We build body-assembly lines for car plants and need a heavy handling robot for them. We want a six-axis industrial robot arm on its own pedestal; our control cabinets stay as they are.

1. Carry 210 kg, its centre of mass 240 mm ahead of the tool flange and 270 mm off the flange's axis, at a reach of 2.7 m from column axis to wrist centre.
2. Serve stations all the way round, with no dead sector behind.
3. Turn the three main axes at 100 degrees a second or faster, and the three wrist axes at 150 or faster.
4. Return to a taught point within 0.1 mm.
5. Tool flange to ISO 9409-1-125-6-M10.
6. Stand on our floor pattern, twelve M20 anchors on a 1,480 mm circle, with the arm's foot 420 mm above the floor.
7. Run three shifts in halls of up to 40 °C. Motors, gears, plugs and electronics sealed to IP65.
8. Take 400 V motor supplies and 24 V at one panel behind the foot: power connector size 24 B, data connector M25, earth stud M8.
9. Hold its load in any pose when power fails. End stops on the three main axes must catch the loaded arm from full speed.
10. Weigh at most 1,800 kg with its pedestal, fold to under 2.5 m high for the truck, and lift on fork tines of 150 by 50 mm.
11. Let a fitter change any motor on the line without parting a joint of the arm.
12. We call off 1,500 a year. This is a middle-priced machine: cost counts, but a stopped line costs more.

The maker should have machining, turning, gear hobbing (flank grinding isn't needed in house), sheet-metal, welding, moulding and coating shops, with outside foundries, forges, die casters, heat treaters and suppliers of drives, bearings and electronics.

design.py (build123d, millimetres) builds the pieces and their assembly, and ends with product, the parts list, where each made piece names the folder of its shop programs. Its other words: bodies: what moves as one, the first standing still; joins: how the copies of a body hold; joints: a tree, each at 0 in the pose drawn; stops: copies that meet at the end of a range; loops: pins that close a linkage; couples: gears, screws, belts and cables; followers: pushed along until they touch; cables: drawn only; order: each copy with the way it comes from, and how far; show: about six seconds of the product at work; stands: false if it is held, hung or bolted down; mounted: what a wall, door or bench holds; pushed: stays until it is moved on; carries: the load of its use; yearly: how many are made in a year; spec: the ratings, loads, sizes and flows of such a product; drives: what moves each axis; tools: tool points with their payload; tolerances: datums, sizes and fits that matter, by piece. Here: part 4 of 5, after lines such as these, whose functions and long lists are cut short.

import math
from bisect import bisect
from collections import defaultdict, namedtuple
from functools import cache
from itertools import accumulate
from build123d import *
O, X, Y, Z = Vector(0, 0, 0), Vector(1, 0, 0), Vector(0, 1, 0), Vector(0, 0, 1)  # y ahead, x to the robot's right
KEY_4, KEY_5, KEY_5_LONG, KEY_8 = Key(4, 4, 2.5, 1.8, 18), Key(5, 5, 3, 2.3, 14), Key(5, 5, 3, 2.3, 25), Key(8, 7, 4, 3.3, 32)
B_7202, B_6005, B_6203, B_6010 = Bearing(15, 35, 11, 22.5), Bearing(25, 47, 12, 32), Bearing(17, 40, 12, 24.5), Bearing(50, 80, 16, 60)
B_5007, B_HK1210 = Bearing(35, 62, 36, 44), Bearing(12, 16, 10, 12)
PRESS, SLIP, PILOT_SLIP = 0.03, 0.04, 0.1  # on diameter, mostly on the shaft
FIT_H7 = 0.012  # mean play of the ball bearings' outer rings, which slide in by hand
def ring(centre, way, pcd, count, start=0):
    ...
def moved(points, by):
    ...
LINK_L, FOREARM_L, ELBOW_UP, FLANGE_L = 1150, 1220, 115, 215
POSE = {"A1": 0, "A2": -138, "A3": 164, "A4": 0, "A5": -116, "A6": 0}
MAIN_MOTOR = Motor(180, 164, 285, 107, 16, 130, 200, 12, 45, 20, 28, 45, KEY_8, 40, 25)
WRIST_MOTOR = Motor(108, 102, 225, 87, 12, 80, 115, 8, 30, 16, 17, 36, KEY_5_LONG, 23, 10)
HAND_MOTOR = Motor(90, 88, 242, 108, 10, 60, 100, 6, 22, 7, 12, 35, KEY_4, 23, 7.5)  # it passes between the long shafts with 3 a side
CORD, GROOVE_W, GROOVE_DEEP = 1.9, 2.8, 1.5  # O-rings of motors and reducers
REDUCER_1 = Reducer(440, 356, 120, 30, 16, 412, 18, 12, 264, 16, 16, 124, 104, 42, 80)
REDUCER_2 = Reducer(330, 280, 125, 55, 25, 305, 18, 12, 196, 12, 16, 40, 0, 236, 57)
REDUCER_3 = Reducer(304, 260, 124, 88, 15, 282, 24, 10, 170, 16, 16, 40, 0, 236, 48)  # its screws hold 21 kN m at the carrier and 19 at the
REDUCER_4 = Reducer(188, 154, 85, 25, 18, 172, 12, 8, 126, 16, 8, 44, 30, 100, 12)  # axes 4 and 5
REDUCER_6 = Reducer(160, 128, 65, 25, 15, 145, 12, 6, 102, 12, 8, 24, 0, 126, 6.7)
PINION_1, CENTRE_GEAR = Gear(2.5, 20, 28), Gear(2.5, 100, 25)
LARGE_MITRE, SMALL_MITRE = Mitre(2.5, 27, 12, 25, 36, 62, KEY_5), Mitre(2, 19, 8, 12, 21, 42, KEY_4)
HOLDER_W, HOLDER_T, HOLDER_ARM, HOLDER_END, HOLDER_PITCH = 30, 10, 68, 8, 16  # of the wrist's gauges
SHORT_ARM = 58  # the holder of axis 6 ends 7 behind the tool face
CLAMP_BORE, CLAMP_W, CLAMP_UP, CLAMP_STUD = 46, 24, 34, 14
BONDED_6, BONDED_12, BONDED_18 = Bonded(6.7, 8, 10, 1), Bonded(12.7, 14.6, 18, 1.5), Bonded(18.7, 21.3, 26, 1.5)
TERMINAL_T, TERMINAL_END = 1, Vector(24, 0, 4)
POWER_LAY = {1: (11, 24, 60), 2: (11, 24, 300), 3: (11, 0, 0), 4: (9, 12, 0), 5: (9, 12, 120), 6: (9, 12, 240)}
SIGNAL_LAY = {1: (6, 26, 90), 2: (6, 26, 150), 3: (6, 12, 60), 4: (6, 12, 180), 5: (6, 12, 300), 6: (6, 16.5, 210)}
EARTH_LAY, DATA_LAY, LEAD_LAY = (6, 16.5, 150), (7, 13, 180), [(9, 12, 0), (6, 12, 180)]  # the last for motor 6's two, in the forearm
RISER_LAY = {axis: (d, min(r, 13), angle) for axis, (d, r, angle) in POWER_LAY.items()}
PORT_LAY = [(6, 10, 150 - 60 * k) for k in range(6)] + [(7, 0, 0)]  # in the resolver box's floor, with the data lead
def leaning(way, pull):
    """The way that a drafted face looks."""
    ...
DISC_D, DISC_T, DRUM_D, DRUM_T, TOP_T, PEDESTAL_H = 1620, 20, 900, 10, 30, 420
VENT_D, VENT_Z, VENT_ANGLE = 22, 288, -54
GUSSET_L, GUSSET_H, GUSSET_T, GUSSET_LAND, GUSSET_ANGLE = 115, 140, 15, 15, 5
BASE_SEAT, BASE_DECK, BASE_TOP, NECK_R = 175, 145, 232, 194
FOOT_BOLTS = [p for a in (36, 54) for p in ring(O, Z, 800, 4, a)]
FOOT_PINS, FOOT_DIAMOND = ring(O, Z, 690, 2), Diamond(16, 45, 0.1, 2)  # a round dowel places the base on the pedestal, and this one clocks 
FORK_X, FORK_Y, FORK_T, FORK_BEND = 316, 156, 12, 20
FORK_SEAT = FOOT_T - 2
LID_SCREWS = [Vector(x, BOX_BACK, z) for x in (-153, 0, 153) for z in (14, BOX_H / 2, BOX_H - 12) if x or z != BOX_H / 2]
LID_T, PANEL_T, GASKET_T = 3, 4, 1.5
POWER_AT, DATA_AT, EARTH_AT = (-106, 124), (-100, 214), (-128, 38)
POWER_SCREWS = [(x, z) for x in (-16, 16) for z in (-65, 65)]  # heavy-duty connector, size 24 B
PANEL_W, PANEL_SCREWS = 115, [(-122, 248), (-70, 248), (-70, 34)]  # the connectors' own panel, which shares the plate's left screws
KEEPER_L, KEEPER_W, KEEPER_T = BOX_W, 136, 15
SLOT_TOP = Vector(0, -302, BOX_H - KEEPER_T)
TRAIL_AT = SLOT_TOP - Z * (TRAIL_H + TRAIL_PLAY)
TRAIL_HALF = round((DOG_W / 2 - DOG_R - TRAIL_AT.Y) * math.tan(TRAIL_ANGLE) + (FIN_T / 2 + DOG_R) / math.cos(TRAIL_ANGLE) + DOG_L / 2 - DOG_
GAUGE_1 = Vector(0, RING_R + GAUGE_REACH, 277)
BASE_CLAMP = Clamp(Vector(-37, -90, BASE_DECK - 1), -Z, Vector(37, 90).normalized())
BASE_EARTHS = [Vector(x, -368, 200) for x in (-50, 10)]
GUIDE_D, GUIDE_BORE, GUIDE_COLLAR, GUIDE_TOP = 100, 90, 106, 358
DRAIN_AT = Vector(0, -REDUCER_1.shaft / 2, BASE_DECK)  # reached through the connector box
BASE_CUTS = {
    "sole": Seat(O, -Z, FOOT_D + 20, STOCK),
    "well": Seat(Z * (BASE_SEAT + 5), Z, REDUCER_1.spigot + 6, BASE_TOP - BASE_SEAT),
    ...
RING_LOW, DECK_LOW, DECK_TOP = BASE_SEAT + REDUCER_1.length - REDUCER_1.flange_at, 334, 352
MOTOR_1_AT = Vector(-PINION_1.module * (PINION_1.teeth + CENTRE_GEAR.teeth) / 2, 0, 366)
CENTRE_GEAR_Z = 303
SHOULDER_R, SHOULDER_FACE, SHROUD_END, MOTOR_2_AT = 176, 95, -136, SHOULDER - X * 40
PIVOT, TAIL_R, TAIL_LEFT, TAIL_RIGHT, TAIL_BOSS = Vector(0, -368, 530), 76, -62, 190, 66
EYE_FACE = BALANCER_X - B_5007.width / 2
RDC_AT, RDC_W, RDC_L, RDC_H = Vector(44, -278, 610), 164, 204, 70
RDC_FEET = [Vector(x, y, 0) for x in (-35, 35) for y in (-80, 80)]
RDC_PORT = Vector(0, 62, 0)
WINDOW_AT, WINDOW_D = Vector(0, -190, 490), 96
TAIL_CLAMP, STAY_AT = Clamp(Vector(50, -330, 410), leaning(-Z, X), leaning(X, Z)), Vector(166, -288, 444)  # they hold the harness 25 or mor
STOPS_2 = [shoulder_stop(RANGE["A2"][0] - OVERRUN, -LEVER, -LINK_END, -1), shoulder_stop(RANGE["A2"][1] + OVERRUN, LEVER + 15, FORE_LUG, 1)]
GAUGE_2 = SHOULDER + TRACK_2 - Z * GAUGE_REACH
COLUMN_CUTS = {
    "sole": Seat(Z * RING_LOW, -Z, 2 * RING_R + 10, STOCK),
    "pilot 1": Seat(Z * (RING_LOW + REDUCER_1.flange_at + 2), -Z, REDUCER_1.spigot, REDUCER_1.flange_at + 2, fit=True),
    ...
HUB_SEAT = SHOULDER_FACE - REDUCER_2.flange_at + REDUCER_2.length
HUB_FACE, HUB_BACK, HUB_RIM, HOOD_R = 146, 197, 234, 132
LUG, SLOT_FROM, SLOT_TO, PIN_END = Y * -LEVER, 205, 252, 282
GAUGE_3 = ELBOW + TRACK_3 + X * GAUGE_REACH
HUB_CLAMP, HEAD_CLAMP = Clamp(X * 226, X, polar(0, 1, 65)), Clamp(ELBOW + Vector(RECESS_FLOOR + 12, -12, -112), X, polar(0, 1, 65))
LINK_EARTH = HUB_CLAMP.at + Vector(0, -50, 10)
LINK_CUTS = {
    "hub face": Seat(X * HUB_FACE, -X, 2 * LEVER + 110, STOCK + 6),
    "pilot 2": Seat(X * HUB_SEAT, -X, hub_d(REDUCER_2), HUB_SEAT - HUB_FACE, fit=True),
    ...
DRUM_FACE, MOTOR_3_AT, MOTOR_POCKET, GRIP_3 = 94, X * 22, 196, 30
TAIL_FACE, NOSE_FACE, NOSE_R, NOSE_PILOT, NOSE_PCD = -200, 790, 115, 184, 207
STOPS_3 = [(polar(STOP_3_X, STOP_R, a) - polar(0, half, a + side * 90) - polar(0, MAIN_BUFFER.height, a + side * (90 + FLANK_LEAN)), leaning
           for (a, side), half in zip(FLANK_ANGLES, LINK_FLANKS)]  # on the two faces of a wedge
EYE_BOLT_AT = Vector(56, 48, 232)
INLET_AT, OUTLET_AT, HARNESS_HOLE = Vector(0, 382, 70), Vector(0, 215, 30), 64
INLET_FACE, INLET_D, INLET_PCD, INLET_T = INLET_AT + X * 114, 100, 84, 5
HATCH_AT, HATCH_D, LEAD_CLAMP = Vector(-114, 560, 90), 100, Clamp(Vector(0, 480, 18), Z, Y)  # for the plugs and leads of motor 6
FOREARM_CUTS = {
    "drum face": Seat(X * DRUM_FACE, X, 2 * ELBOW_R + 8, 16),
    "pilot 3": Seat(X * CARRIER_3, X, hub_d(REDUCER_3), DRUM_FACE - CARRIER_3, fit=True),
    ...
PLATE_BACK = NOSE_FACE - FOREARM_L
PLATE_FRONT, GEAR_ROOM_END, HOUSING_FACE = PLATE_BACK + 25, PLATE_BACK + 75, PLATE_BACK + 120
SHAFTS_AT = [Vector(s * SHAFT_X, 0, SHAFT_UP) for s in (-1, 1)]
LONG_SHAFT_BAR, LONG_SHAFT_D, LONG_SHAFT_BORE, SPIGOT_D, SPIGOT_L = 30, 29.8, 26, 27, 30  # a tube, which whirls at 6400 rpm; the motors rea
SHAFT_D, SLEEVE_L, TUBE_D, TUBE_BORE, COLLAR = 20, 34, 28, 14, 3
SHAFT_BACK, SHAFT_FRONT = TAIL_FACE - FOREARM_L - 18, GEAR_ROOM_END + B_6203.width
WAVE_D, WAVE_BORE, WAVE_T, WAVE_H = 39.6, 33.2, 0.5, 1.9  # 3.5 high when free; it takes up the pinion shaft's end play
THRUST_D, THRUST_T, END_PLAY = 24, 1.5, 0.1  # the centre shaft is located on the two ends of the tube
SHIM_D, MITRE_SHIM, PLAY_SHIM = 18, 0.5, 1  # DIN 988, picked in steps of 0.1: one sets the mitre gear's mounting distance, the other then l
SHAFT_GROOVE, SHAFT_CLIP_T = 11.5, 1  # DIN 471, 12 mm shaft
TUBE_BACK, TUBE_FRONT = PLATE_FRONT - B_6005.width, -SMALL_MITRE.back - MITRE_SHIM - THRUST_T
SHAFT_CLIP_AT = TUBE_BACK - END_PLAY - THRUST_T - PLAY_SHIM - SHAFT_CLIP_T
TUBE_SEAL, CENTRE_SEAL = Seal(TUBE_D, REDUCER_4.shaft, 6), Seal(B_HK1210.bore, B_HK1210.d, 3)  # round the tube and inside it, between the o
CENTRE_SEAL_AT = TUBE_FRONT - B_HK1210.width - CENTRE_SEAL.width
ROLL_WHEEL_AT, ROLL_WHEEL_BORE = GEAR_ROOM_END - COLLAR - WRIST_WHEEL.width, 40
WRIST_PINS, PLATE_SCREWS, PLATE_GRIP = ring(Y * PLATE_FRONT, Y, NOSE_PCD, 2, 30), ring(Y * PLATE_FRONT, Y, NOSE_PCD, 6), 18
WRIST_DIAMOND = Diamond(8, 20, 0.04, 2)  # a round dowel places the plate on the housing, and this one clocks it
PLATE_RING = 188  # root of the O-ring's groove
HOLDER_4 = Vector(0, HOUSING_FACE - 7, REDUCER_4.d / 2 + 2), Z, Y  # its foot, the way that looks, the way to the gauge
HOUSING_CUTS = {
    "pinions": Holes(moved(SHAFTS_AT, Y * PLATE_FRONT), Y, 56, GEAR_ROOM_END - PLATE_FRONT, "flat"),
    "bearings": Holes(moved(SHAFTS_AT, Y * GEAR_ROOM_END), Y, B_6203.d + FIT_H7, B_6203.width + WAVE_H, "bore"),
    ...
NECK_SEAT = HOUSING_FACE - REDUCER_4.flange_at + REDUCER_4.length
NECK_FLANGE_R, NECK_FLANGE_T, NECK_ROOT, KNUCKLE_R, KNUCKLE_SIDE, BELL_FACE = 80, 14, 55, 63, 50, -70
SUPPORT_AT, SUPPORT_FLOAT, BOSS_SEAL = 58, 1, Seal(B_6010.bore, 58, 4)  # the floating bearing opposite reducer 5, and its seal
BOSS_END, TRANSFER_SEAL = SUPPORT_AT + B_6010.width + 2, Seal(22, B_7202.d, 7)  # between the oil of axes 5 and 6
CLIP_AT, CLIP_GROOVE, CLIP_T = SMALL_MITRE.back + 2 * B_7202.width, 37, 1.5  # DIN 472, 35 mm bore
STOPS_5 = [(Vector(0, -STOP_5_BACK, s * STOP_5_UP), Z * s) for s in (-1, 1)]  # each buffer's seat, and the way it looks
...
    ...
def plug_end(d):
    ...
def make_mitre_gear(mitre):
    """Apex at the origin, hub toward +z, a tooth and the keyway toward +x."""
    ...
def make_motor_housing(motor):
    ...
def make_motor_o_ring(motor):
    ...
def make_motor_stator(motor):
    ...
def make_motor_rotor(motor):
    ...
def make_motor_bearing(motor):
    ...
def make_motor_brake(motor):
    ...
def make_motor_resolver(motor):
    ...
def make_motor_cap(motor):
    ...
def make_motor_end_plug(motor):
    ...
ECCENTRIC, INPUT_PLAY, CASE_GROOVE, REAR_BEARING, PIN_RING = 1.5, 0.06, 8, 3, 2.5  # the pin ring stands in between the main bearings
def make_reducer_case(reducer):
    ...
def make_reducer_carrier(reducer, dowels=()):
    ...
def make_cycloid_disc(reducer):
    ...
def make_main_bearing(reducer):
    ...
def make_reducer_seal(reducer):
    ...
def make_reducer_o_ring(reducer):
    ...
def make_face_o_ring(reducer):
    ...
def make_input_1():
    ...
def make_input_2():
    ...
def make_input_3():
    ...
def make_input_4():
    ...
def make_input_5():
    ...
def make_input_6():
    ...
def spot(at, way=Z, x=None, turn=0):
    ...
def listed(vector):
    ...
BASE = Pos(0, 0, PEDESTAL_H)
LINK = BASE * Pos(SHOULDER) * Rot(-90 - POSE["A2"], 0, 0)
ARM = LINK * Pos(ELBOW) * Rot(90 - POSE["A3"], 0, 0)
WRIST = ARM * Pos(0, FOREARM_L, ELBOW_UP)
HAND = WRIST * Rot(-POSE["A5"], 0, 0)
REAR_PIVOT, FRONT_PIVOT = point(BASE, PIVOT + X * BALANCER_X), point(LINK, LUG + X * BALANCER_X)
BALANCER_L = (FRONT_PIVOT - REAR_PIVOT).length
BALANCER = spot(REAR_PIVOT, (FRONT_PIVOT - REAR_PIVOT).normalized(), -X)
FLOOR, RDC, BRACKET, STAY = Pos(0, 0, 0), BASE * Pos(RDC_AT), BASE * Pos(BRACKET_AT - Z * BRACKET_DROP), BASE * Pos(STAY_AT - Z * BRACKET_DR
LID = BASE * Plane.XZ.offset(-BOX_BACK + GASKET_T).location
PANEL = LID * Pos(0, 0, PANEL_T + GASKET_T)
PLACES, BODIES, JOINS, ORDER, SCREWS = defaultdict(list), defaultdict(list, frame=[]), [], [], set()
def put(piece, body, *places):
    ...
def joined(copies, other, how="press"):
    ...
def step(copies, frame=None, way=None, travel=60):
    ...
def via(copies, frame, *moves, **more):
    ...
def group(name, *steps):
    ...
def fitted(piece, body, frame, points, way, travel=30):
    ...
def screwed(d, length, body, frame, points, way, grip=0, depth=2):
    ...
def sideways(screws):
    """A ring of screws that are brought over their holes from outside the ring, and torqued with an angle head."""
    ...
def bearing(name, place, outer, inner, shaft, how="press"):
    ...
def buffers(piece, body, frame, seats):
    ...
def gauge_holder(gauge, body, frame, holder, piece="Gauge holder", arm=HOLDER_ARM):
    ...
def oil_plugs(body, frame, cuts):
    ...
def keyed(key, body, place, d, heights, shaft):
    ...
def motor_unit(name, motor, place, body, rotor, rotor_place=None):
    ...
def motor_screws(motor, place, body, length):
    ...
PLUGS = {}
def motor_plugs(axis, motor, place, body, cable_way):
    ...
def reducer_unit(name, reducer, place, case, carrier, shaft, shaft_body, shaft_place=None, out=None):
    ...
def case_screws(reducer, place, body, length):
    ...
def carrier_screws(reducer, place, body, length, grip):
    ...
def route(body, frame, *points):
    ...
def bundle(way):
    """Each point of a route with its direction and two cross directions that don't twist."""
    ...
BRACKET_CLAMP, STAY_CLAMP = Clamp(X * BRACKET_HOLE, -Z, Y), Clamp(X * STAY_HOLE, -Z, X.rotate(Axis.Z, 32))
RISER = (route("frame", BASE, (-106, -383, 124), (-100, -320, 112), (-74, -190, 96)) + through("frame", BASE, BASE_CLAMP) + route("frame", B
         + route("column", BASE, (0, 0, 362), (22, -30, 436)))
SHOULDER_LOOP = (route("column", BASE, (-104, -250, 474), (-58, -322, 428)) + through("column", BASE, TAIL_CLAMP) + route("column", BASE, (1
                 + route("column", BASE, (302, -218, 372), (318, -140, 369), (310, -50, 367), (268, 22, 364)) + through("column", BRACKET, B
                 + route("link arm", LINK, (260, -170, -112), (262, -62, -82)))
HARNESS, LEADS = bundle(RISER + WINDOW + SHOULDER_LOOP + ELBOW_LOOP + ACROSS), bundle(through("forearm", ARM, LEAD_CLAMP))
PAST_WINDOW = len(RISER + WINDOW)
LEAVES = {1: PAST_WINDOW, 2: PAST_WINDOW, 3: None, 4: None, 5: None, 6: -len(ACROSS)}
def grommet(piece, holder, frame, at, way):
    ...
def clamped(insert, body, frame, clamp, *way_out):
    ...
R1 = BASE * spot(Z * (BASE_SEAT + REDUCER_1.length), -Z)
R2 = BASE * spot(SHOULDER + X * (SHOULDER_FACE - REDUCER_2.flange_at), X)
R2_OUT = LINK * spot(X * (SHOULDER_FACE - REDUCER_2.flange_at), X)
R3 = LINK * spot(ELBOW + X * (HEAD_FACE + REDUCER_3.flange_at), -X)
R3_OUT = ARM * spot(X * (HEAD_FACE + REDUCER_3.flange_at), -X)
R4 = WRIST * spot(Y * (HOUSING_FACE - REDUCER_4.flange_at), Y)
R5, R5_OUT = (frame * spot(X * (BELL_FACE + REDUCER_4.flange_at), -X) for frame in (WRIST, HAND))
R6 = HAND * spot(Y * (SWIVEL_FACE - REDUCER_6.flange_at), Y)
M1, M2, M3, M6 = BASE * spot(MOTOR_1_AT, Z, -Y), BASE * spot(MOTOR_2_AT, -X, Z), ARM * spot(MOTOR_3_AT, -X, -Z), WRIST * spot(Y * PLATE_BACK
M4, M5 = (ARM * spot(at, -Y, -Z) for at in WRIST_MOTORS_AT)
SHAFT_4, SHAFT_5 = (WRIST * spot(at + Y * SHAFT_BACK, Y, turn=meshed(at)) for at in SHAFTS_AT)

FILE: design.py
AXIS_4 = WRIST * spot(O, Y)

# Axis 1
PINION = BASE * spot((MOTOR_1_AT.X, 0, PINION_1_Z), turn=180 / PINION_1.teeth)
reducer_1 = group("reducer 1",
    step(reducer_unit("Reducer 1", REDUCER_1, R1, "column", "frame", "Reducer 1 input", "input 1")),
    step(joined(put("Centre gear", "input 1", BASE * Pos(0, 0, CENTRE_GEAR_Z)), "Reducer 1 input-1"), BASE, Z))
TRAIL = BASE * Pos(TRAIL_AT - X * TRAIL_HALF)  # at the left end of its slot
trail_buffers = buffers("Main buffer", "trailing stop", TRAIL, STOPS_1)
trailing_stop = group("trailing stop", step(put("Trailing stop", "trailing stop", TRAIL)), *trail_buffers)
turret = group("base and column",
    step(put("Column", "column", BASE)),
    step(joined(put("Guide seal", "column", BASE * spot(Z * (DECK_LOW + 12), -Z)), "Column-1"), BASE, -Z, 100),
    step(reducer_1, BASE, -Z, 100),
    case_screws(REDUCER_1, R1, "column", 35),
    step(group("base", step(put("Base", "frame", BASE)), step(joined(put("Cable guide", "frame", BASE), "Base-1"), BASE, Z, 150),
               step(joined(put("Guide liner", "frame", BASE), "Cable guide-1"), BASE, Z, 240),
               step(trailing_stop, BASE, Z, 120), fitted("Stop keeper", "frame", BASE, [SLOT_TOP], Z, 60), screwed(12, 40, "frame", BASE, BASE_CUTS["keeper"].points, Z, KEEPER_T),
               fitted("Oil plug", "frame", BASE, [DRAIN_AT], -Z), *clamped("Base insert", "frame", BASE, BASE_CLAMP)), BASE, -Z, 220),
    carrier_screws(REDUCER_1, R1, "frame", 55, BASE_SEAT - BASE_DECK))
motor_1 = group("motor 1",
    step(put("Motor pinion", "rotor 1", PINION)),
    keyed(KEY_8, "rotor 1", PINION, MAIN_MOTOR.bore, [PINION_1_KEY], "Motor pinion-1"),
    step(motor_unit("Main motor", MAIN_MOTOR, M1, "column", "rotor 1", PINION * Pos(0, 0, MOTOR_1_AT.Z - PINION_1_Z)), BASE, Z))
joined(["Motor pinion-1"], "Main motor rotor-1")

# Wrist body with the mitre gears of axes 5 and 6
TRANSFER_1 = WRIST * spot(O, X, Y)
TRANSFER_TURN = POSE["A5"]  # of the first transfer gear in the swivel housing, which sets the teeth after it
TRANSFER_2 = HAND * spot(CROSS_AT, X, turn=TRANSFER_TURN)
INPUT_6 = HAND * spot(CROSS_AT, Y, turn=180 - TRANSFER_TURN)


def transfer_bearings(place, body, gear_body, gear):
    """A pair, back to back, for the gears that overhang it on both sides."""
    return [*(step(bearing("Bearing 7202", place * Pos(0, 0, SMALL_MITRE.back + k * B_7202.width), body, gear_body, gear), place, Z) for k in (0, 1)),
            step(put("Circlip", body, place * Pos(0, 0, CLIP_AT)), place, Z, 40)]


def transfer_gear(name, place, body):
    """Pressed in against its mitre gear, whose hub backs the inner rings."""
    gear = put("Transfer gear", body, place)
    return step(group(name, step(gear), keyed(KEY_4, body, place, SMALL_MITRE.bore, [SMALL_KEY_AT], gear[0])), place, Z, 80)


bend_tube = group("bend tube",
    step(put("Bend tube", "tube", AXIS_4)),
    step(bearing("Bearing 6005", AXIS_4 * Pos(0, 0, -LARGE_MITRE.back - B_6005.width), "wrist", "tube", "Bend tube-1"), WRIST, Y),
    keyed(KEY_5, "tube", AXIS_4, B_6005.bore, BEND_TUBE_KEYS[1:], "Bend tube-1"),
    step(joined(put("Centre seal", "tube", AXIS_4 * Pos(0, 0, CENTRE_SEAL_AT)), "Bend tube-1"), WRIST, Y),
    step(joined(put("Needle bush", "tube", AXIS_4 * Pos(0, 0, TUBE_FRONT - B_HK1210.width)), "Bend tube-1"), WRIST, Y))
wrist_body = group("wrist body",  # the mitre gears go in through the open bell
    step(put("Wrist body", "wrist", WRIST)),
    step(bend_tube, WRIST, -Y, 240),
    via(joined(put("Large mitre gear", "tube", WRIST * spot(O, -Y, X)), "Bend tube-1"), WRIST, Y * 30, X * -130),
    step(put("Bearing spacer", "wrist", AXIS_4), WRIST, -Y, 360))
first_transfer = transfer_gear("first transfer gear", TRANSFER_1, "transfer 1")
reducer_4 = group("reducer 4",
    step(reducer_unit("Wrist reducer", REDUCER_4, R4, "forearm", "wrist", "Reducer 4 input", "input 4")),
    step(put("Wrist housing", "forearm", WRIST), WRIST, -Y, 100),
    case_screws(REDUCER_4, R4, "forearm", 30),
    fitted("Wave washer", "forearm", WRIST, moved(SHAFTS_AT, Y * (SHAFT_FRONT + WAVE_H)), -Y, 80),
    step(joined(put("Roll wheel", "input 4", AXIS_4 * Pos(0, 0, ROLL_WHEEL_AT)), "Reducer 4 input-1"), WRIST, -Y),  # an anvil backs the input shaft through the carrier's open bore
    *(step(joined(put("Tube seal", "wrist", WRIST * spot(Y * (NECK_SEAT - TUBE_SEAL.width - 0.5), way)), "Wrist reducer carrier-1"), WRIST, Y) for way in (-Y, Y)))  # back to back
reducer_5 = group("reducer 5",
    step(reducer_unit("Wrist reducer", REDUCER_4, R5, "wrist", "swivel", "Reducer 5 input", "input 5", R5 * Rot(0, 0, 180), R5_OUT)),
    step(joined(put("Large mitre gear", "input 5", WRIST * spot(O, -X, -Y)), "Reducer 5 input-1"), WRIST, X))
reducer_6 = group("reducer 6",
    step(reducer_unit("Reducer 6", REDUCER_6, R6, "swivel", "flange", "Reducer 6 input", "input 6", INPUT_6 * Pos(0, 0, SWIVEL_FACE - REDUCER_6.flange_at - CROSS_AT.Y))),
    step(joined(put("Flange dowel", "flange", R6 * Pos(FLANGE_DOWEL + Z * (REDUCER_6.length - FLANGE_DIAMOND.length / 2))), "Reducer 6 carrier-1"), HAND, Y),  # the carrier's back lies on the anvil
    step(joined(put("Small mitre gear", "input 6", INPUT_6), "Reducer 6 input-1"), HAND, -Y))
swivel = group("swivel housing",
    step(put("Swivel housing", "swivel", HAND)),
    step(joined(put("Boss seal", "swivel", HAND * spot(X * CASE_IN, X)), "Swivel housing-1"), HAND, X),
    step(joined(put("Idler pin", "swivel", HAND * spot(IDLER_AT + X * (CASE_FLOOR - SWIVEL_CUTS["idler pin"].depth), X)), "Swivel housing-1"), HAND, X),
    *transfer_bearings(TRANSFER_2, "swivel", "transfer 2", "Transfer gear-2"),
    via(joined(put("Small mitre gear", "transfer 2", TRANSFER_2), "Transfer gear-2"), HAND, X * -5, Y * 30, X * -25, Y * 70),
    transfer_gear("second transfer gear", TRANSFER_2, "transfer 2"),
    step(reducer_6, HAND, Y),
    case_screws(REDUCER_6, R6, "swivel", 25),
    step(put("Tool flange", "flange", R6 * Pos(0, 0, REDUCER_6.length)), HAND, Y),
    carrier_screws(REDUCER_6, R6, "flange", 16, TOOL_T - TOOL_CUTS["seats"].depth),
    step(joined(put("Foot dowel", "swivel", *[HAND * spot(p + X * SWIVEL_CUTS["pins"].depth, -X) for p in FOOT_DOWELS]), "Swivel housing-1"), HAND, -X))


def drive_shaft(k, place):
    body, shaft, long_shaft = f"rotor {k + 4}", f"Pinion shaft-{k + 1}", f"Drive shaft-{k + 1}"
    seat = place * Pos(0, 0, PLATE_FRONT - SHAFT_BACK)
    return [step(joined(put("Shaft seal", "forearm", seat * Pos(0, 0, -B_6203.width - 8)), "Wrist plate-1"), WRIST, Y),
            step(group(f"pinion shaft {k + 4}",
                       step(put("Pinion shaft", body, place)),
                       step(bearing("Bearing 6203", seat * Pos(0, 0, -B_6203.width), "forearm", body, shaft), WRIST, Y, 80),
                       keyed(KEY_5_LONG, body, place, B_6203.bore, PINION_SHAFT_KEYS[1:], shaft),
                       step(joined(put("Shaft pinion", body, seat if k else seat * spot(Z * GEAR_ROOM, -Z)), shaft), WRIST, Y, 80),
                       step(bearing("Bearing 6203", seat * Pos(0, 0, GEAR_ROOM), "forearm", body, shaft), WRIST, Y)), WRIST, Y, 100),
            keyed(KEY_5_LONG, body, place, B_6203.bore, PINION_SHAFT_KEYS[:1], shaft),
            step(group(f"drive shaft {k + 4}",  # its ends are pressed home and welded; it is then straightened, ground over the seams and balanced to G 2.5
                       step(put("Drive shaft", body, place)),
                       step(joined(joined(put("Coupling sleeve", body, place * Pos(0, 0, SLEEVE_AT)), long_shaft, "weld"), shaft), WRIST, Y),
                       step(group(f"spline sleeve {k + 4}",
                                  step(joined(put("Spline sleeve", body, place), long_shaft, "weld")),
                                  step(joined(put("Grease cap", body, place * Pos(0, 0, STUB_END + SPIGOT_L - GREASE_CAP_L - 1)), f"Spline sleeve-{k + 1}"), WRIST, Y)), WRIST, -Y)), WRIST, -Y)]


def wrist_motor(k, motor, shaft):
    body, stub = f"rotor {k + 4}", f"Shaft stub-{k + 1}"
    return group(f"motor {k + 4}",
                 step(joined(put("Shaft stub", body, shaft), f"Wrist motor rotor-{k + 1}", "glue")),  # retaining compound, which spares the motor's bearings a press
                 keyed(KEY_5_LONG, body, shaft, WRIST_MOTOR.bore, [STUB_KEY], stub),
                 step(put("Stub O-ring", body, shaft * Pos(0, 0, STUB_GROOVES[0][1] + (GROOVE_W - STUB_CORD) / 2)), ARM, Y),
                 step(motor_unit("Wrist motor", WRIST_MOTOR, motor, "forearm", body, shaft * spot(Z * (TAIL_FACE - FOREARM_L - SHAFT_BACK), -Z)), ARM, -Y))


motor_4, motor_5 = wrist_motor(0, M4, SHAFT_4), wrist_motor(1, M5, SHAFT_5)
wrist_plate = group("wrist plate",
    step(put("Wrist plate", "forearm", WRIST)),
    fitted("Plate O-ring", "forearm", WRIST, [Y * (PLATE_FRONT - GROOVE_DEEP)], Y),
    *(step(joined(put(dowel, "forearm", WRIST * spot(p - Y * WRIST_DIAMOND.length / 2, Y, WRIST_PINS[0] - WRIST_PINS[1])), "Wrist plate-1"), WRIST, Y)
      for dowel, p in zip(("Wrist dowel", "Wrist diamond dowel"), WRIST_PINS)),
    *drive_shaft(0, SHAFT_4), *drive_shaft(1, SHAFT_5))
wrist = group("wrist",
    step(wrist_body),
    step(reducer_4, WRIST, -Y, 180),  # a fitting sleeve leads its seals over the tube's keyseat and shoulder
    *sideways(carrier_screws(REDUCER_4, R4, "wrist", 25, NECK_FLANGE_T)),
    via(keyed(KEY_5, "tube", AXIS_4, B_6005.bore, BEND_TUBE_KEYS[:1], "Bend tube-1")["put"], WRIST, X * 5, Y * -60),
    step(joined(put("Bend wheel", "tube", AXIS_4 * Pos(0, 0, PLATE_FRONT)), "Bend tube-1"), WRIST, -Y),
    step(bearing("Bearing 6005", AXIS_4 * Pos(0, 0, TUBE_BACK), "forearm", "tube", "Bend tube-1"), WRIST, -Y),
    step(put("Centre shaft", "rotor 6", AXIS_4), WRIST, -Y, 450),
    via(put("Thrust washer", "rotor 6", AXIS_4 * Pos(0, 0, TUBE_FRONT)), WRIST, Y * 40, X * -130),
    via(put("Mitre shim", "rotor 6", AXIS_4 * Pos(0, 0, TUBE_FRONT + THRUST_T)), WRIST, Y * 40, X * -130),
    via(keyed(KEY_4, "rotor 6", AXIS_4, SMALL_MITRE.bore, [-SMALL_KEY_AT], "Centre shaft-1")["put"], WRIST, X * 3, Y * 30, X * -130),
    via(joined(put("Small mitre gear", "transfer 1", TRANSFER_1), "Transfer gear-1"), WRIST, X * -3, Y * 20, X * -130),  # it waits in the empty bearing bore while its mate is pressed on
    via(joined(put("Small mitre gear", "rotor 6", WRIST * spot(O, -Y, X)), "Centre shaft-1"), WRIST, Y * 28, X * -130, aside={"Small mitre gear-3": [11, 0, 0]}),
    step(put("Thrust washer", "rotor 6", AXIS_4 * Pos(0, 0, SHAFT_CLIP_AT + SHAFT_CLIP_T + PLAY_SHIM)), WRIST, -Y),
    step(put("Play shim", "rotor 6", AXIS_4 * Pos(0, 0, SHAFT_CLIP_AT + SHAFT_CLIP_T)), WRIST, -Y),
    step(put("Shaft circlip", "rotor 6", AXIS_4 * Pos(0, 0, SHAFT_CLIP_AT)), WRIST, -Y),
    keyed(KEY_4, "rotor 6", AXIS_4, HAND_MOTOR.bore, [MOTOR_KEY_AT], "Centre shaft-1"),
    *transfer_bearings(TRANSFER_1, "wrist", "transfer 1", "Transfer gear-1"),
    step(joined(put("Transfer seal", "wrist", TRANSFER_1 * Pos(0, 0, BOSS_END - TRANSFER_SEAL.width)), "Wrist body-1"), WRIST, X),
    step(wrist_plate, WRIST, -Y, 130),
    screwed(6, 30, "forearm", WRIST, PLATE_SCREWS, -Y, PLATE_GRIP),
    step(motor_unit("Hand motor", HAND_MOTOR, M6, "forearm", "rotor 6", WRIST * spot(Y * PLATE_BACK, -Y, X)), WRIST, -Y, 850),
    motor_screws(HAND_MOTOR, M6, "forearm", 20),
    motor_plugs(6, HAND_MOTOR, M6, "forearm", Z),
    step(swivel, HAND, X, 220),
    step(bearing("Bearing 6010", HAND * spot(X * SUPPORT_AT, X), "swivel", "wrist", "Wrist body-1", "glue"), HAND, X),  # retaining compound on the boss
    first_transfer,
    step(reducer_5, WRIST, -X, 80),
    case_screws(REDUCER_4, R5, "wrist", 30),
    step(group("idler", step(put("Idler gear", "idler", HAND * spot(IDLER_AT, X, turn=-TRANSFER_TURN))),
               *(step(joined(put("Needle bush", "idler", HAND * spot(IDLER_AT + X * (CASE_FLOOR + 1 + k * B_HK1210.width), X)), "Idler gear-1"), HAND, X) for k in (0, 1))), HAND, X),
    fitted("Gear gasket", "swivel", HAND, [X * CASE_FACE], X), fitted("Gear cover", "swivel", HAND, [X * (CASE_FACE + GASKET_T)], X),
    screwed(6, 16, "swivel", HAND, COVER_SCREWS, X, GASKET_T + COVER_T),
    step(put("Swivel cheek", "swivel", HAND), HAND, -X),
    carrier_screws(REDUCER_4, R5_OUT, "swivel", 25, NECK_FLANGE_T),
    screwed(12, 40, "swivel", HAND, FOOT_SCREWS, -X, FOOT_GRIP),
    step(put("Cheek cover", "swivel", HAND * spot(X * (CHEEK_FACE - LID_T), X)), HAND, -X),
    screwed(5, 12, "swivel", HAND, CHEEK_CUTS["cover"].points, -X, LID_T),
    *oil_plugs("forearm", WRIST, HOUSING_CUTS), *oil_plugs("wrist", WRIST, BODY_CUTS), *oil_plugs("swivel", HAND, SWIVEL_CUTS),
    *buffers("Wrist buffer", "wrist", WRIST, STOPS_5),
    *gauge_holder("Zero gauge", "forearm", WRIST, HOLDER_4), *gauge_holder("Short zero gauge", "swivel", HAND, HOLDER_5),
    *gauge_holder("Short zero gauge", "swivel", HAND, HOLDER_6, "Short gauge holder", SHORT_ARM))

# Counterbalance
BLOCK = BALANCER * Pos(0, 0, BLOCK_FROM)
GLAND_AT = BLOCK * Pos(0, 0, BLOCK_T)
ROD = BALANCER * Pos(0, 0, BALANCER_L - EYE_NECK - ROD_L)
REAR_PIN_AT, FRONT_PIN_AT = BASE * spot(PIVOT + X * EYE_FACE, X), LINK * spot(LUG + X * EYE_FACE, X)


def bonded_seal(size, place, body="balancer", travel=10):
    return step(put(f"Bonded seal M{size}", body, place) + put(f"Bonded seal M{size} lip", body, place), place, Z, travel)


def sealed(fitting, port):
    place = BLOCK * spot(port.points[0], -port.way)
    return [bonded_seal(port.d, place), fitted(fitting, "balancer", place, [Z * BONDED_12.t], Z)]


piston = group("piston",
    step(put("Piston rod", "piston", ROD)),
    step(put("Piston", "piston", ROD * Pos(0, 0, -PISTON_L)), BALANCER, -Z),
    step(put("Piston guide", "piston", ROD * Pos(0, 0, PISTON_GUIDE_GROOVE[1] - PISTON_L)), BALANCER, -Z),
    step(put("Piston seal", "piston", ROD * Pos(0, 0, PISTON_SEAL_GROOVE[1] - PISTON_L)), BALANCER, -Z))
gland = group("gland",
    step(put("Gland", "balancer", GLAND_AT)),
    step(put("Rod guide", "balancer", GLAND_AT * Pos(0, 0, ROD_GUIDE_GROOVE[1])), BALANCER, -Z),
    step(put("Rod seal", "balancer", GLAND_AT * spot(Z * ROD_SEAL_GROOVE[2], -Z)), BALANCER, -Z),
    step(joined(put("Rod wiper", "balancer", GLAND_AT * Pos(0, 0, GLAND_T - WIPER.width)), "Gland-1"), BALANCER, Z),
    step(put("Back-up ring", "balancer", GLAND_AT * Pos(0, 0, GLAND_GROOVE[2] - BACKUP_T)), BALANCER, -Z),
    step(put("Gland O-ring", "balancer", GLAND_AT * Pos(0, 0, GLAND_GROOVE[1] + 0.5)), BALANCER, -Z))
balancer = group("counterbalance",
    step(put("Balancer barrel", "balancer", BALANCER)),
    step(joined(put("Barrel end", "balancer", BALANCER), "Balancer barrel-1", "weld"), BALANCER, -Z),  # a full V butt weld; MAG, as are all welds
    step(joined(put("Rear eye", "balancer", BALANCER * spot(O, X, Z)), "Barrel end-1", "weld"), BALANCER, -Z),  # fillet a 7 all round
    step(joined(put("Balancer block", "balancer", BLOCK), "Balancer barrel-1", "weld"), BALANCER, Z),  # fillet a 8; the barrel is then honed, and the block bored in line with it
    step(piston, BALANCER, Z, 350),
    step(gland, BALANCER, Z, 200),
    screwed(10, 30, "balancer", GLAND_AT, GLAND_CUTS["screws"].points, Z),
    step(put("Rod eye", "piston", BALANCER * Pos(0, 0, BALANCER_L)), BALANCER, Z),
    *sealed("Oil plug", BLOCK_CUTS["plug -1"]), *sealed("Filling valve", BLOCK_CUTS["plug 1"]), *sealed("Pressure gauge", BLOCK_CUTS["gauge"]),
    fitted("Breather", "balancer", BALANCER, BARREL_CUTS["vent"].points, -Y),
    step(joined(put("Eye bearing outer ring", "balancer", REAR_PIN_AT), "Rear eye-1") + put("Eye bearing inner ring", "column", REAR_PIN_AT), BASE, X),
    step(joined(put("Eye bearing outer ring", "piston", FRONT_PIN_AT), "Rod eye-1") + put("Eye bearing inner ring", "link arm", FRONT_PIN_AT), BASE, X))

# Connector panel
PANEL_EARTHS = [PANEL * spot((*EARTH_AT, -k * TERMINAL_T), -Z, toward) for k, toward in enumerate((Y.rotate(Axis.Z, 10), X))]
connector_panel = group("connector panel",
    step(put("Connector panel", "frame", PANEL)),
    step([copy for piece in ("Power connector", "Power insert") for copy in put(piece, "frame", PANEL * Pos(*POWER_AT, PANEL_T))], PANEL, Z),
    screwed(4, 8, "frame", PANEL, [Vector(POWER_AT) + Vector(p) for p in POWER_SCREWS], Z, PANEL_T + 4),
    fitted("Data connector", "frame", PANEL, [(*DATA_AT, PANEL_T)], Z), fitted("Connector nut", "frame", PANEL, [DATA_AT], -Z),
    fitted("Earth stud", "frame", PANEL, [(*EARTH_AT, PANEL_T)], Z), *(step(put("Ring terminal", "frame", place), PANEL, -Z) for place in PANEL_EARTHS),
    fitted("Nut M8", "frame", PANEL, [(*EARTH_AT, -2 * TERMINAL_T)], -Z))
EARTHS = [*(BASE * spot(at, -Y, -Z) for at in BASE_EARTHS), LINK * spot(LINK_EARTH, X, -Z)]  # on bare, machined faces


def earthed(body, place):
    return [step(put("Ring terminal", body, place), place, Z, 20), screwed(8, 16, body, place, [O], Z, TERMINAL_T)]


# The robot, from the floor up
ORDER += [
    step(put("Floor disc", "frame", FLOOR)),
    step(joined(put("Pedestal drum", "frame", Pos(0, 0, DISC_T) * Rot(0, 0, VENT_ANGLE)), "Floor disc-1", "weld"), FLOOR, Z),
    step(joined(joined(put("Gusset", "frame", *[Rot(0, 0, GUSSET_ANGLE + 90 * k) * Pos(DRUM_D / 2, GUSSET_T / 2, DISC_T) * Rot(90, 0, 0) for k in range(4)]), "Pedestal drum-1", "weld"), "Floor disc-1", "weld"), FLOOR, Z, 400),
    step(joined(put("Pedestal top", "frame", Pos(0, 0, PEDESTAL_H - TOP_T)), "Pedestal drum-1", "weld"), FLOOR, Z),
    step(joined(put("Foot dowel", "frame", BASE * Pos(FOOT_PINS[0] - Z * 20)) + put("Foot diamond dowel", "frame", BASE * Pos(FOOT_PINS[1] - Z * FOOT_DIAMOND.length / 2)), "Pedestal top-1"), FLOOR, Z),
    step(turret, BASE, Z),
    fitted("Foot washer", "frame", BASE, moved(FOOT_BOLTS, Z * FORK_SEAT), Z),
    fitted("Foot bolt", "frame", BASE, moved(FOOT_BOLTS, Z * (FORK_SEAT + 4)), Z, 70),
    step(put("Fork pocket", "frame", *[BASE * Pos(s * FORK_X, t * FORK_Y, FORK_SEAT) * Rot(0, 0, 90 + 90 * t) for s in (-1, 1) for t in (-1, 1)]), BASE, Z, 20),
    screwed(16, 35, "frame", BASE, BASE_CUTS["forks"].points, Z, FORK_SEAT + FORK_T),
    step(motor_1, BASE, Z, 100),
    motor_screws(MAIN_MOTOR, M1, "column", 35),
    step(reducer_unit("Reducer 2", REDUCER_2, R2, "column", "link arm", "Reducer 2 input", "rotor 2", R2, R2_OUT), BASE, X, 200),
    case_screws(REDUCER_2, R2, "column", 45),
    step(motor_unit("Main motor", MAIN_MOTOR, M2, "column", "rotor 2", BASE * spot(MOTOR_2_AT, -X)), BASE, -X, 140),
    motor_screws(MAIN_MOTOR, M2, "column", 35),
    *buffers("Main buffer", "column", BASE, STOPS_2), fitted("Zero gauge", "column", BASE, [GAUGE_2], -Z, 80), fitted("Zero gauge", "frame", BASE, [GAUGE_1], leaning(Y, Z)),
    step(put("Link arm", "link arm", LINK), LINK, X),
    carrier_screws(REDUCER_2, R2_OUT, "link arm", 55, HUB_BACK - 2 - HUB_SEAT),
    step(reducer_unit("Reducer 3", REDUCER_3, R3, "link arm", "forearm", "Reducer 3 input", "rotor 3", R3_OUT, R3_OUT), LINK, -X, 100),
    case_screws(REDUCER_3, R3, "link arm", 35),
    step(group("forearm", step(put("Forearm", "forearm", ARM)), *buffers("Main buffer", "forearm", ARM, STOPS_3), *clamped("Lead insert", "forearm", ARM, LEAD_CLAMP, Vector(0, 400, 60)),
               fitted("Eye bolt", "forearm", ARM, [EYE_BOLT_AT], Z)), ARM, -X, 120),
    carrier_screws(REDUCER_3, R3_OUT, "forearm", 55, GRIP_3),
    step(motor_unit("Main motor", MAIN_MOTOR, M3, "forearm", "rotor 3", ARM * spot(MOTOR_3_AT, -X)), ARM, -X, 170),
    motor_screws(MAIN_MOTOR, M3, "forearm", 35),
    step(wrist, WRIST, Y, 850),
    *sideways(screwed(10, 140, "forearm", WRIST, HOUSING_CUTS["bolts"].points, Y)),
    step(motor_4, ARM, -Y, 90), motor_screws(WRIST_MOTOR, M4, "forearm", 25), step(motor_5, ARM, -Y, 90), motor_screws(WRIST_MOTOR, M5, "forearm", 25),
    via(balancer, BALANCER, Z * -160, X * -150, turn={"at": listed(FRONT_PIVOT), "axis": [1, 0, 0], "angle": -10}),
    step(put("Rear pin", "column", REAR_PIN_AT), BASE, X, 100), step(put("Front pin", "link arm", FRONT_PIN_AT), BASE, X, 140),
    screwed(12, 110, "column", REAR_PIN_AT, [O], Z, REAR_PIN_END - 6), screwed(12, 110, "link arm", FRONT_PIN_AT, [O], Z, FRONT_PIN_END - 13),
    *(bonded_seal(ACCUMULATOR_THREAD, BLOCK * spot(p, -Z)) for p in BLOCK_CUTS["accumulators"].points),
    *(via(put("Accumulator", "balancer", BLOCK * spot(p - Z * BONDED_18.t, -Z)), BLOCK, Z * -20, X * -150) for p in BLOCK_CUTS["accumulators"].points),
    fitted("Oil plug", "column", BASE, COLUMN_CUTS["oil 1"].points, X), fitted("Oil plug", "column", BASE, COLUMN_CUTS["oil 2"].points, -X), fitted("Oil plug", "link arm", LINK, LINK_CUTS["oil"].points, X),
    step(put("Tail cover", "column", BASE * spot(PIVOT + X * (TAIL_LEFT - LID_T), X)), BASE, -X),
    screwed(6, 16, "column", BASE, COLUMN_CUTS["cover"].points, -X, LID_T),
    step(put("Resolver box", "column", RDC), RDC, Z),
    *(bonded_seal(6, RDC * Pos(p + Z * (RDC_FLOOR - 2)), "column", RDC_H) for p in RDC_FEET),
    screwed(6, 16, "column", RDC, RDC_FEET, Z, RDC_FLOOR - 2 + BONDED_6.t, RDC_H),
    step(put("Resolver board", "column", RDC * Pos(BOARD_AT + Z * BOARD_Z)), RDC, Z, 80),
    screwed(3, 8, "column", RDC, moved(BOARD_HOLES, BOARD_AT), Z, BOARD_Z + BOARD_T, RDC_H),
    step(joined(put("Box grommet", "column", RDC * Pos(RDC_PORT + Z * RDC_FLOOR)), "Resolver box-1"), RDC, Z, 80),
    fitted("Probe socket", "column", RDC, [PROBE_AT], X, 15), fitted("Probe cap", "column", RDC, [PROBE_AT], X, 15),
    fitted("Resolver gasket", "column", RDC, [Z * RDC_H], Z), fitted("Lid spacer", "column", RDC, RDC_SCREWS, Z), fitted("Resolver lid", "column", RDC, [Z * (RDC_H + LID_STOP_T)], Z),
    screwed(5, 20, "column", RDC, RDC_SCREWS, Z, LID_STOP_T + RDC_LID_T),
    step(put("Harness bracket", "column", BRACKET), BASE, X, 30),
    screwed(6, 16, "column", BASE, COLUMN_CUTS["bracket"].points, X, BRACKET_T),
    *clamped("Column insert", "column", BRACKET, BRACKET_CLAMP), fitted("Nut M8", "column", BRACKET, [(BRACKET_HOLE, 0, BRACKET_T)], Z, 12),
    step(put("Harness stay", "column", STAY), BASE, X, 30),
    screwed(6, 16, "column", BASE, COLUMN_CUTS["stay"].points, X, BRACKET_T),
    *clamped("Column insert", "column", STAY, STAY_CLAMP), fitted("Nut M8", "column", STAY, [(STAY_HOLE, 0, BRACKET_T)], Z, 12),

    *clamped("Column insert", "column", BASE, TAIL_CLAMP),
    *clamped("Arm insert", "link arm", LINK, HUB_CLAMP), *clamped("Arm insert", "link arm", LINK, HEAD_CLAMP), *earthed("link arm", EARTHS[2]),
    fitted("Zero gauge", "link arm", LINK, [GAUGE_3], X),
    fitted("Harness gland", "forearm", ARM, [INLET_FACE], X), screwed(6, 16, "forearm", ARM, FOREARM_CUTS["inlet"].points, X, INLET_T),
    step(grommet("Arm insert", "Harness gland-1", ARM, INLET_FACE + X * CLAMP_W / 2, -X)["put"], ARM, X, CLAMP_W),
    grommet("Column grommet", "Column-1", BASE, WINDOW_AT - X * 36, -X), grommet("Forearm grommet", "Forearm-1", ARM, OUTLET_AT - X * 100, -X),
    step(put("Tail cover", "forearm", ARM * spot(HATCH_AT - X * LID_T, X)), ARM, -X), screwed(6, 16, "forearm", ARM, FOREARM_CUTS["hatch"].points, -X, LID_T),
    motor_plugs(1, MAIN_MOTOR, M1, "column", Z), motor_plugs(2, MAIN_MOTOR, M2, "column", Z), motor_plugs(3, MAIN_MOTOR, M3, "forearm", -Z),
    motor_plugs(4, WRIST_MOTOR, M4, "forearm", -Z), motor_plugs(5, WRIST_MOTOR, M5, "forearm", -Z),
    *earthed("frame", EARTHS[0]), *earthed("frame", EARTHS[1]),
    fitted("Connector gasket", "frame", LID, [Z * -GASKET_T], Z), fitted("Connector plate", "frame", LID, [O], Z),
    screwed(6, 16, "frame", BASE, LID_SCREWS[3:], -Y, GASKET_T + PANEL_T),
    fitted("Panel gasket", "frame", PANEL, [Z * -GASKET_T], Z), step(connector_panel, PANEL, Z),
    screwed(6, 20, "frame", BASE, LID_SCREWS[:3], -Y, 2 * (GASKET_T + PANEL_T)), screwed(5, 12, "frame", PANEL, [Vector(p) for p in PANEL_SCREWS], Z, PANEL_T),
]


# ---------------------------------------------------------------- cables

def strand(way, r=0, angle=0):
    u, v = r * math.cos(math.radians(angle)), r * math.sin(math.radians(angle))
    return [(body, at + side * u + up * v) for body, at, _, side, up in way]


def cable(d, finish, *parts):
    return {"d": d, "finish": finish, "through": [[body, listed(at), listed(along)] for body, at, along, *_ in bundle(sum(parts, []))]}


def to_plug(axis, k):
    body, sockets = PLUGS[axis]
    place, d = sockets[k]
    return route(body, place, plug_end(d) + X * 20, plug_end(d))


def branch(axis, k):
    """From where a motor's power (k = 0) or resolver cable leaves the harness, to its plug."""
    s = 2 * k - 1
    return {
        1: route("column", BASE, (-105, -205 - 8 * s, 505), (-150 + 18 * s, -225, 580), (-150 + 18 * s, -215, 710), (-150 + 18 * s, -158, 766), (-150 + 18 * s, -104, 718)),
        2: route("column", BASE, (-150, -182, 478 + 8 * s), (-275, -120, 500 + 8 * s), (-375, 90, 640 + 8 * s), (-428, 250 - 14 * s, 738), (-397, 320 - 18 * s, 746)),
        3: route("forearm", ARM, (-165 + 7 * s, 205, -20), (-115, 182, -104 + 7 * s), (-20, 135, -132 + 7 * s), (12, 70, -160 + 7 * s), (-22, 16 + 18 * s, -166), (-62, 18 * s, -118)),
        4: route("forearm", ARM, (-160, 175, 62 + 7 * s), (-135, 70, 122 + 7 * s), (-122, -70, 116 + 7 * s), (-104 - 8 * s, -150, 60), (-68 - 16 * s, -200, 50)),
        5: route("forearm", ARM, (-176, 178, 66 + 7 * s), (-152, 70, 122 + 7 * s), (-140, -72, 114 + 7 * s), (-100, -158, 26 + 7 * s), (-15, -186, 30 + 7 * s), (50 - 18 * s, -208, 46)),
        6: route("forearm", ARM, (24 - 10 * s, 400 - 6 * s, 62)) + strand(LEADS, *LEAD_LAY[k][1:]),  # taut and well below the long shafts
    }[axis] + to_plug(axis, k)


BOARD_SOCKETS = [Vector(x, 36, BOARD_T) for x in (-45, -27, -9, 9, 27, 45)] + [Vector(0, -36, BOARD_T)]  # six resolvers, then the data lead
PROBE_SOCKET = BOARD_AT + Vector(40, -36, BOARD_Z + BOARD_T)


def from_board(k):
    socket, port = BOARD_SOCKETS[k] + BOARD_AT + Z * BOARD_Z, ring(RDC_PORT, Z, 2 * PORT_LAY[k][1], 1, PORT_LAY[k][2])[0]
    return route("column", RDC, socket + Z * 8, (socket + port) / 2 + Z * 44, *(port + Z * z for z in (26, 12, -30, -62)))


def from_terminal(body, place):
    return route(body, place, TERMINAL_END, TERMINAL_END + X * 12)


def earth_lead(*parts):
    return cable(EARTH_LAY[0], "#9aa832 plastic", *parts)


CABLES = [
    *(cable(d, "black rubber", strand(HARNESS[:len(RISER)], *RISER_LAY[axis][1:]), strand(HARNESS[len(RISER):LEAVES[axis]], r, angle), branch(axis, 0)) for axis, (d, r, angle) in POWER_LAY.items()),
    *(cable(d, "#3d5a48 plastic", from_board(axis - 1), strand(HARNESS[len(RISER) + 1:LEAVES[axis]], r, angle), branch(axis, 1)) for axis, (d, r, angle) in SIGNAL_LAY.items()),
    cable(DATA_LAY[0], "grey plastic", route("frame", PANEL, (*DATA_AT, -14), (*DATA_AT, -17)), route("frame", BASE, (-103, -370, 207), (-112, -364, 184), (-126, -348, 138), (-112, -262, 110)),
          strand(HARNESS[2:len(RISER)], *DATA_LAY[1:]), route("column", BASE, (92, -150, 490)), from_board(6)[::-1]),
    earth_lead(from_terminal("frame", PANEL_EARTHS[0]), route("frame", PANEL, (-134, 104, -26), (-120, 96, -52), (POWER_AT[0], 76, -36), (POWER_AT[0], 76, PANEL_T - 16))),
    earth_lead(from_terminal("frame", PANEL_EARTHS[1]), route("frame", BASE, (-62, -374, 52), (-50, -368, 104)), from_terminal("frame", EARTHS[0])[::-1]),
    earth_lead(from_terminal("frame", EARTHS[1]), route("frame", BASE, (-4, -345, 132), (-62, -250, 122)), strand(HARNESS[2:PAST_WINDOW + len(SHOULDER_LOOP) - 1], *EARTH_LAY[1:]),
               route("link arm", LINK, (240, -84, -78)), from_terminal("link arm", EARTHS[2])[::-1]),
    cable(4, "grey plastic", route("column", RDC, PROBE_AT - X * 10, PROBE_AT + Vector(-18, 0, 4), PROBE_SOCKET + Vector(12, -2, 32), PROBE_SOCKET + Z * 20, PROBE_SOCKET + Z * 8)),
]


def copies(piece, shape):
    return [place * shape for place in PLACES[piece]]


if __name__ == "__main__":
    assembly = Compound(children=[
        *copies("Floor disc", make_floor_disc()),  # Floor disc
        *copies("Pedestal drum", make_pedestal_drum()),  # Pedestal drum
        *copies("Pedestal top", make_pedestal_top()),  # Pedestal top
        *copies("Gusset", make_gusset()),  # Gusset
        *copies("Base", make_base()),  # Base
        *copies("Column", make_column()),  # Column
        *copies("Link arm", make_link_arm()),  # Link arm
        *copies("Forearm", make_forearm()),  # Forearm
        *copies("Wrist housing", make_wrist_housing()),  # Wrist housing
        *copies("Wrist body", make_wrist_body()),  # Wrist body
        *copies("Swivel housing", make_swivel_housing()),  # Swivel housing
        *copies("Swivel cheek", make_swivel_cheek()),  # Swivel cheek
        *copies("Fork pocket", make_fork_pocket()),  # Fork pocket
        *copies("Connector plate", make_connector_plate()),  # Connector plate
        *copies("Connector panel", make_connector_panel()),  # Connector panel
        *copies("Panel gasket", make_panel_gasket()),  # Panel gasket
        *copies("Trailing stop", make_trailing_stop()),  # Trailing stop
        *copies("Stop keeper", make_stop_keeper()),  # Stop keeper
        *copies("Harness bracket", make_harness_bracket()),  # Harness bracket
        *copies("Harness stay", make_harness_stay()),  # Harness stay
        *copies("Connector gasket", make_connector_gasket()),  # Connector gasket
        *copies("Gear gasket", make_gear_gasket()),  # Gear gasket
        *copies("Resolver gasket", make_resolver_gasket()),  # Resolver gasket
        *copies("Tail cover", make_tail_cover()),  # Tail cover
        *copies("Gear cover", make_gear_cover()),  # Gear cover
        *copies("Cheek cover", make_cheek_cover()),  # Cheek cover
        *copies("Resolver lid", make_resolver_lid()),  # Resolver lid
        *copies("Resolver box", make_resolver_box()),  # Resolver box
        *copies("Resolver board", make_resolver_board()),  # Resolver board
        *copies("Wrist plate", make_wrist_plate()),  # Wrist plate
        *copies("Cable guide", make_cable_guide()),  # Cable guide
        *copies("Drive shaft", make_drive_shaft()),  # Drive shaft
        *copies("Shaft stub", make_shaft_stub()),  # Shaft stub
        *copies("Spline sleeve", make_spline_sleeve()),  # Spline sleeve
        *copies("Bearing spacer", make_bearing_spacer()),  # Bearing spacer
        *copies("Gauge holder", make_gauge_holder(HOLDER_ARM)),  # Gauge holder
        *copies("Short gauge holder", make_gauge_holder(SHORT_ARM)),  # Short gauge holder
        *copies("Motor pinion", make_motor_pinion()),  # Motor pinion
        *copies("Centre gear", make_centre_gear()),  # Centre gear
        *copies("Roll wheel", make_roll_wheel()),  # Roll wheel
        *copies("Bend wheel", make_bend_wheel()),  # Bend wheel
        *copies("Shaft pinion", make_shaft_pinion()),  # Shaft pinion
        *copies("Transfer gear", make_transfer_gear()),  # Transfer gear
        *copies("Idler gear", make_idler_gear()),  # Idler gear
        *copies("Pinion shaft", make_pinion_shaft()),  # Pinion shaft
        *copies("Coupling sleeve", make_coupling_sleeve()),  # Coupling sleeve
        *copies("Bend tube", make_bend_tube()),  # Bend tube
        *copies("Centre shaft", make_centre_shaft()),  # Centre shaft
        *copies("Tool flange", make_tool_flange()),  # Tool flange
        *copies("Rear pin", make_rear_pin()),  # Rear pin
        *copies("Front pin", make_front_pin()),  # Front pin
        *copies("Balancer barrel", make_balancer_barrel()),  # Balancer barrel
        *copies("Barrel end", make_barrel_end()),  # Barrel end
        *copies("Rear eye", make_rear_eye()),  # Rear eye
        *copies("Balancer block", make_balancer_block()),  # Balancer block
        *copies("Gland", make_gland()),  # Gland
        *copies("Piston", make_piston()),  # Piston
        *copies("Piston rod", make_piston_rod()),  # Piston rod
        *copies("Rod eye", make_rod_eye()),  # Rod eye
        *copies("Main motor housing", make_motor_housing(MAIN_MOTOR)),  # Main motor housing
        *copies("Main motor stator", make_motor_stator(MAIN_MOTOR)),  # Main motor stator
        *copies("Main motor rotor", make_motor_rotor(MAIN_MOTOR)),  # Main motor rotor
        *copies("Main motor bearing", make_motor_bearing(MAIN_MOTOR)),  # Main motor bearing
        *copies("Main motor brake", make_motor_brake(MAIN_MOTOR)),  # Main motor brake
        *copies("Main motor resolver", make_motor_resolver(MAIN_MOTOR)),  # Main motor resolver
        *copies("Main motor cap", make_motor_cap(MAIN_MOTOR)),  # Main motor cap
        *copies("Main motor end plug", make_motor_end_plug(MAIN_MOTOR)),  # Main motor end plug
        *copies("Main motor O-ring", make_motor_o_ring(MAIN_MOTOR)),  # Main motor O-ring
        *copies("Wrist motor housing", make_motor_housing(WRIST_MOTOR)),  # Wrist motor housing
        *copies("Wrist motor stator", make_motor_stator(WRIST_MOTOR)),  # Wrist motor stator
        *copies("Wrist motor rotor", make_motor_rotor(WRIST_MOTOR)),  # Wrist motor rotor
        *copies("Wrist motor bearing", make_motor_bearing(WRIST_MOTOR)),  # Wrist motor bearing
        *copies("Wrist motor brake", make_motor_brake(WRIST_MOTOR)),  # Wrist motor brake
        *copies("Wrist motor resolver", make_motor_resolver(WRIST_MOTOR)),  # Wrist motor resolver
        *copies("Wrist motor cap", make_motor_cap(WRIST_MOTOR)),  # Wrist motor cap
        *copies("Wrist motor end plug", make_motor_end_plug(WRIST_MOTOR)),  # Wrist motor end plug
        *copies("Wrist motor O-ring", make_motor_o_ring(WRIST_MOTOR)),  # Wrist motor O-ring
        *copies("Hand motor housing", make_motor_housing(HAND_MOTOR)),  # Hand motor housing
        *copies("Hand motor stator", make_motor_stator(HAND_MOTOR)),  # Hand motor stator
        *copies("Hand motor rotor", make_motor_rotor(HAND_MOTOR)),  # Hand motor rotor
        *copies("Hand motor bearing", make_motor_bearing(HAND_MOTOR)),  # Hand motor bearing
        *copies("Hand motor brake", make_motor_brake(HAND_MOTOR)),  # Hand motor brake
        *copies("Hand motor resolver", make_motor_resolver(HAND_MOTOR)),  # Hand motor resolver
        *copies("Hand motor cap", make_motor_cap(HAND_MOTOR)),  # Hand motor cap
        *copies("Hand motor end plug", make_motor_end_plug(HAND_MOTOR)),  # Hand motor end plug
        *copies("Hand motor O-ring", make_motor_o_ring(HAND_MOTOR)),  # Hand motor O-ring
        *copies("Reducer 1 case", make_reducer_case(REDUCER_1)),  # Reducer 1 case
        *copies("Reducer 1 carrier", make_reducer_carrier(REDUCER_1)),  # Reducer 1 carrier
        *copies("Reducer 1 cycloid disc", make_cycloid_disc(REDUCER_1)),  # Reducer 1 cycloid disc
        *copies("Reducer 1 main bearing", make_main_bearing(REDUCER_1)),  # Reducer 1 main bearing
        *copies("Reducer 1 lip seal", make_reducer_seal(REDUCER_1)),  # Reducer 1 lip seal
        *copies("Reducer 1 O-ring", make_reducer_o_ring(REDUCER_1)),  # Reducer 1 O-ring
        *copies("Reducer 1 face O-ring", make_face_o_ring(REDUCER_1)),  # Reducer 1 face O-ring
        *copies("Reducer 1 input", make_input_1()),  # Reducer 1 input
        *copies("Reducer 2 case", make_reducer_case(REDUCER_2)),  # Reducer 2 case
        *copies("Reducer 2 carrier", make_reducer_carrier(REDUCER_2)),  # Reducer 2 carrier
        *copies("Reducer 2 cycloid disc", make_cycloid_disc(REDUCER_2)),  # Reducer 2 cycloid disc
        *copies("Reducer 2 main bearing", make_main_bearing(REDUCER_2)),  # Reducer 2 main bearing
        *copies("Reducer 2 lip seal", make_reducer_seal(REDUCER_2)),  # Reducer 2 lip seal
        *copies("Reducer 2 O-ring", make_reducer_o_ring(REDUCER_2)),  # Reducer 2 O-ring
        *copies("Reducer 2 face O-ring", make_face_o_ring(REDUCER_2)),  # Reducer 2 face O-ring
        *copies("Reducer 2 input", make_input_2()),  # Reducer 2 input
        *copies("Reducer 3 case", make_reducer_case(REDUCER_3)),  # Reducer 3 case
        *copies("Reducer 3 carrier", make_reducer_carrier(REDUCER_3)),  # Reducer 3 carrier
        *copies("Reducer 3 cycloid disc", make_cycloid_disc(REDUCER_3)),  # Reducer 3 cycloid disc
        *copies("Reducer 3 main bearing", make_main_bearing(REDUCER_3)),  # Reducer 3 main bearing
        *copies("Reducer 3 lip seal", make_reducer_seal(REDUCER_3)),  # Reducer 3 lip seal
        *copies("Reducer 3 O-ring", make_reducer_o_ring(REDUCER_3)),  # Reducer 3 O-ring
        *copies("Reducer 3 face O-ring", make_face_o_ring(REDUCER_3)),  # Reducer 3 face O-ring
        *copies("Reducer 3 input", make_input_3()),  # Reducer 3 input
        *copies("Wrist reducer case", make_reducer_case(REDUCER_4)),  # Wrist reducer case
        *copies("Wrist reducer carrier", make_reducer_carrier(REDUCER_4)),  # Wrist reducer carrier
        *copies("Wrist reducer cycloid disc", make_cycloid_disc(REDUCER_4)),  # Wrist reducer cycloid disc
        *copies("Wrist reducer main bearing", make_main_bearing(REDUCER_4)),  # Wrist reducer main bearing
        *copies("Wrist reducer lip seal", make_reducer_seal(REDUCER_4)),  # Wrist reducer lip seal
        *copies("Wrist reducer O-ring", make_reducer_o_ring(REDUCER_4)),  # Wrist reducer O-ring
        *copies("Wrist reducer face O-ring", make_face_o_ring(REDUCER_4)),  # Wrist reducer face O-ring
        *copies("Reducer 4 input", make_input_4()),  # Reducer 4 input
        *copies("Reducer 5 input", make_input_5()),  # Reducer 5 input
        *copies("Reducer 6 case", make_reducer_case(REDUCER_6)),  # Reducer 6 case
        *copies("Reducer 6 carrier", make_reducer_carrier(REDUCER_6, [FLANGE_DOWEL])),  # Reducer 6 carrier
        *copies("Reducer 6 cycloid disc", make_cycloid_disc(REDUCER_6)),  # Reducer 6 cycloid disc
        *copies("Reducer 6 main bearing", make_main_bearing(REDUCER_6)),  # Reducer 6 main bearing
        *copies("Reducer 6 lip seal", make_reducer_seal(REDUCER_6)),  # Reducer 6 lip seal
        *copies("Reducer 6 O-ring", make_reducer_o_ring(REDUCER_6)),  # Reducer 6 O-ring
        *copies("Reducer 6 face O-ring", make_face_o_ring(REDUCER_6)),  # Reducer 6 face O-ring
        *copies("Reducer 6 input", make_input_6()),  # Reducer 6 input
        *copies("Large mitre gear", make_mitre_gear(LARGE_MITRE)),  # Large mitre gear
        *copies("Small mitre gear", make_mitre_gear(SMALL_MITRE)),  # Small mitre gear
        *copies("Bearing 7202 outer ring", make_outer_ring(B_7202)),  # Bearing 7202 outer ring
        *copies("Bearing 7202 inner ring", make_inner_ring(B_7202)),  # Bearing 7202 inner ring
        *copies("Bearing 6005 outer ring", make_outer_ring(B_6005)),  # Bearing 6005 outer ring
        *copies("Bearing 6005 inner ring", make_inner_ring(B_6005)),  # Bearing 6005 inner ring
        *copies("Bearing 6203 outer ring", make_outer_ring(B_6203)),  # Bearing 6203 outer ring
        *copies("Bearing 6203 inner ring", make_inner_ring(B_6203)),  # Bearing 6203 inner ring
        *copies("Bearing 6010 outer ring", make_outer_ring(B_6010)),  # Bearing 6010 outer ring
        *copies("Bearing 6010 inner ring", make_inner_ring(B_6010)),  # Bearing 6010 inner ring
        *copies("Eye bearing outer ring", make_outer_ring(B_5007)),  # Eye bearing outer ring
        *copies("Eye bearing inner ring", make_inner_ring(B_5007)),  # Eye bearing inner ring
        *copies("Needle bush", make_outer_ring(B_HK1210)),  # Needle bush
        *copies("Circlip", make_circlip()),  # Circlip
        *copies("Shaft circlip", make_shaft_circlip()),  # Shaft circlip
        *copies("Wave washer", make_wave_washer()),  # Wave washer
        *copies("Thrust washer", make_ring(B_HK1210.bore + 0.1, THRUST_D, THRUST_T)),  # Thrust washer
        *copies("Mitre shim", make_ring(B_HK1210.bore + 0.1, SHIM_D, MITRE_SHIM)),  # Mitre shim
        *copies("Play shim", make_ring(B_HK1210.bore + 0.1, SHIM_D, PLAY_SHIM)),  # Play shim
        *copies("Plate O-ring", make_o_ring(PLATE_RING, CORD)),  # Plate O-ring
        *copies("Stub O-ring", make_o_ring(STUB_GROOVES[0][0], STUB_CORD)),  # Stub O-ring
        *copies("Grease cap", make_grease_cap()),  # Grease cap
        *copies("Guide seal", make_lip_seal(GUIDE_D, 120, 12)),  # Guide seal
        *copies("Shaft seal", make_lip_seal(SHAFT_D, 35, 7)),  # Shaft seal
        *copies("Boss seal", make_lip_seal(BOSS_SEAL.bore - 0.8, *BOSS_SEAL[1:])),  # Boss seal
        *copies("Tube seal", make_lip_seal(TUBE_SEAL.bore - 0.8, TUBE_SEAL.d + INPUT_PLAY, TUBE_SEAL.width)),  # Tube seal
        *copies("Centre seal", make_centre_seal()),  # Centre seal
        *copies("Transfer seal", make_lip_seal(TRANSFER_SEAL.bore - 0.8, TRANSFER_SEAL.d + FIT_H7, TRANSFER_SEAL.width)),  # Transfer seal
        *copies("Rod wiper", make_lip_seal(WIPER.bore - 1.2, WIPER.d, WIPER.width)),  # Rod wiper
        *copies("Rod seal", make_u_cup(ROD_SEAL)),  # Rod seal
        *copies("Piston seal", make_u_cup(PISTON_SEAL)),  # Piston seal
        *copies("Rod guide", make_split_ring(ROD_D + SLIP, ROD_GUIDE_GROOVE[0], STRIP_W, 1.5)),  # Rod guide
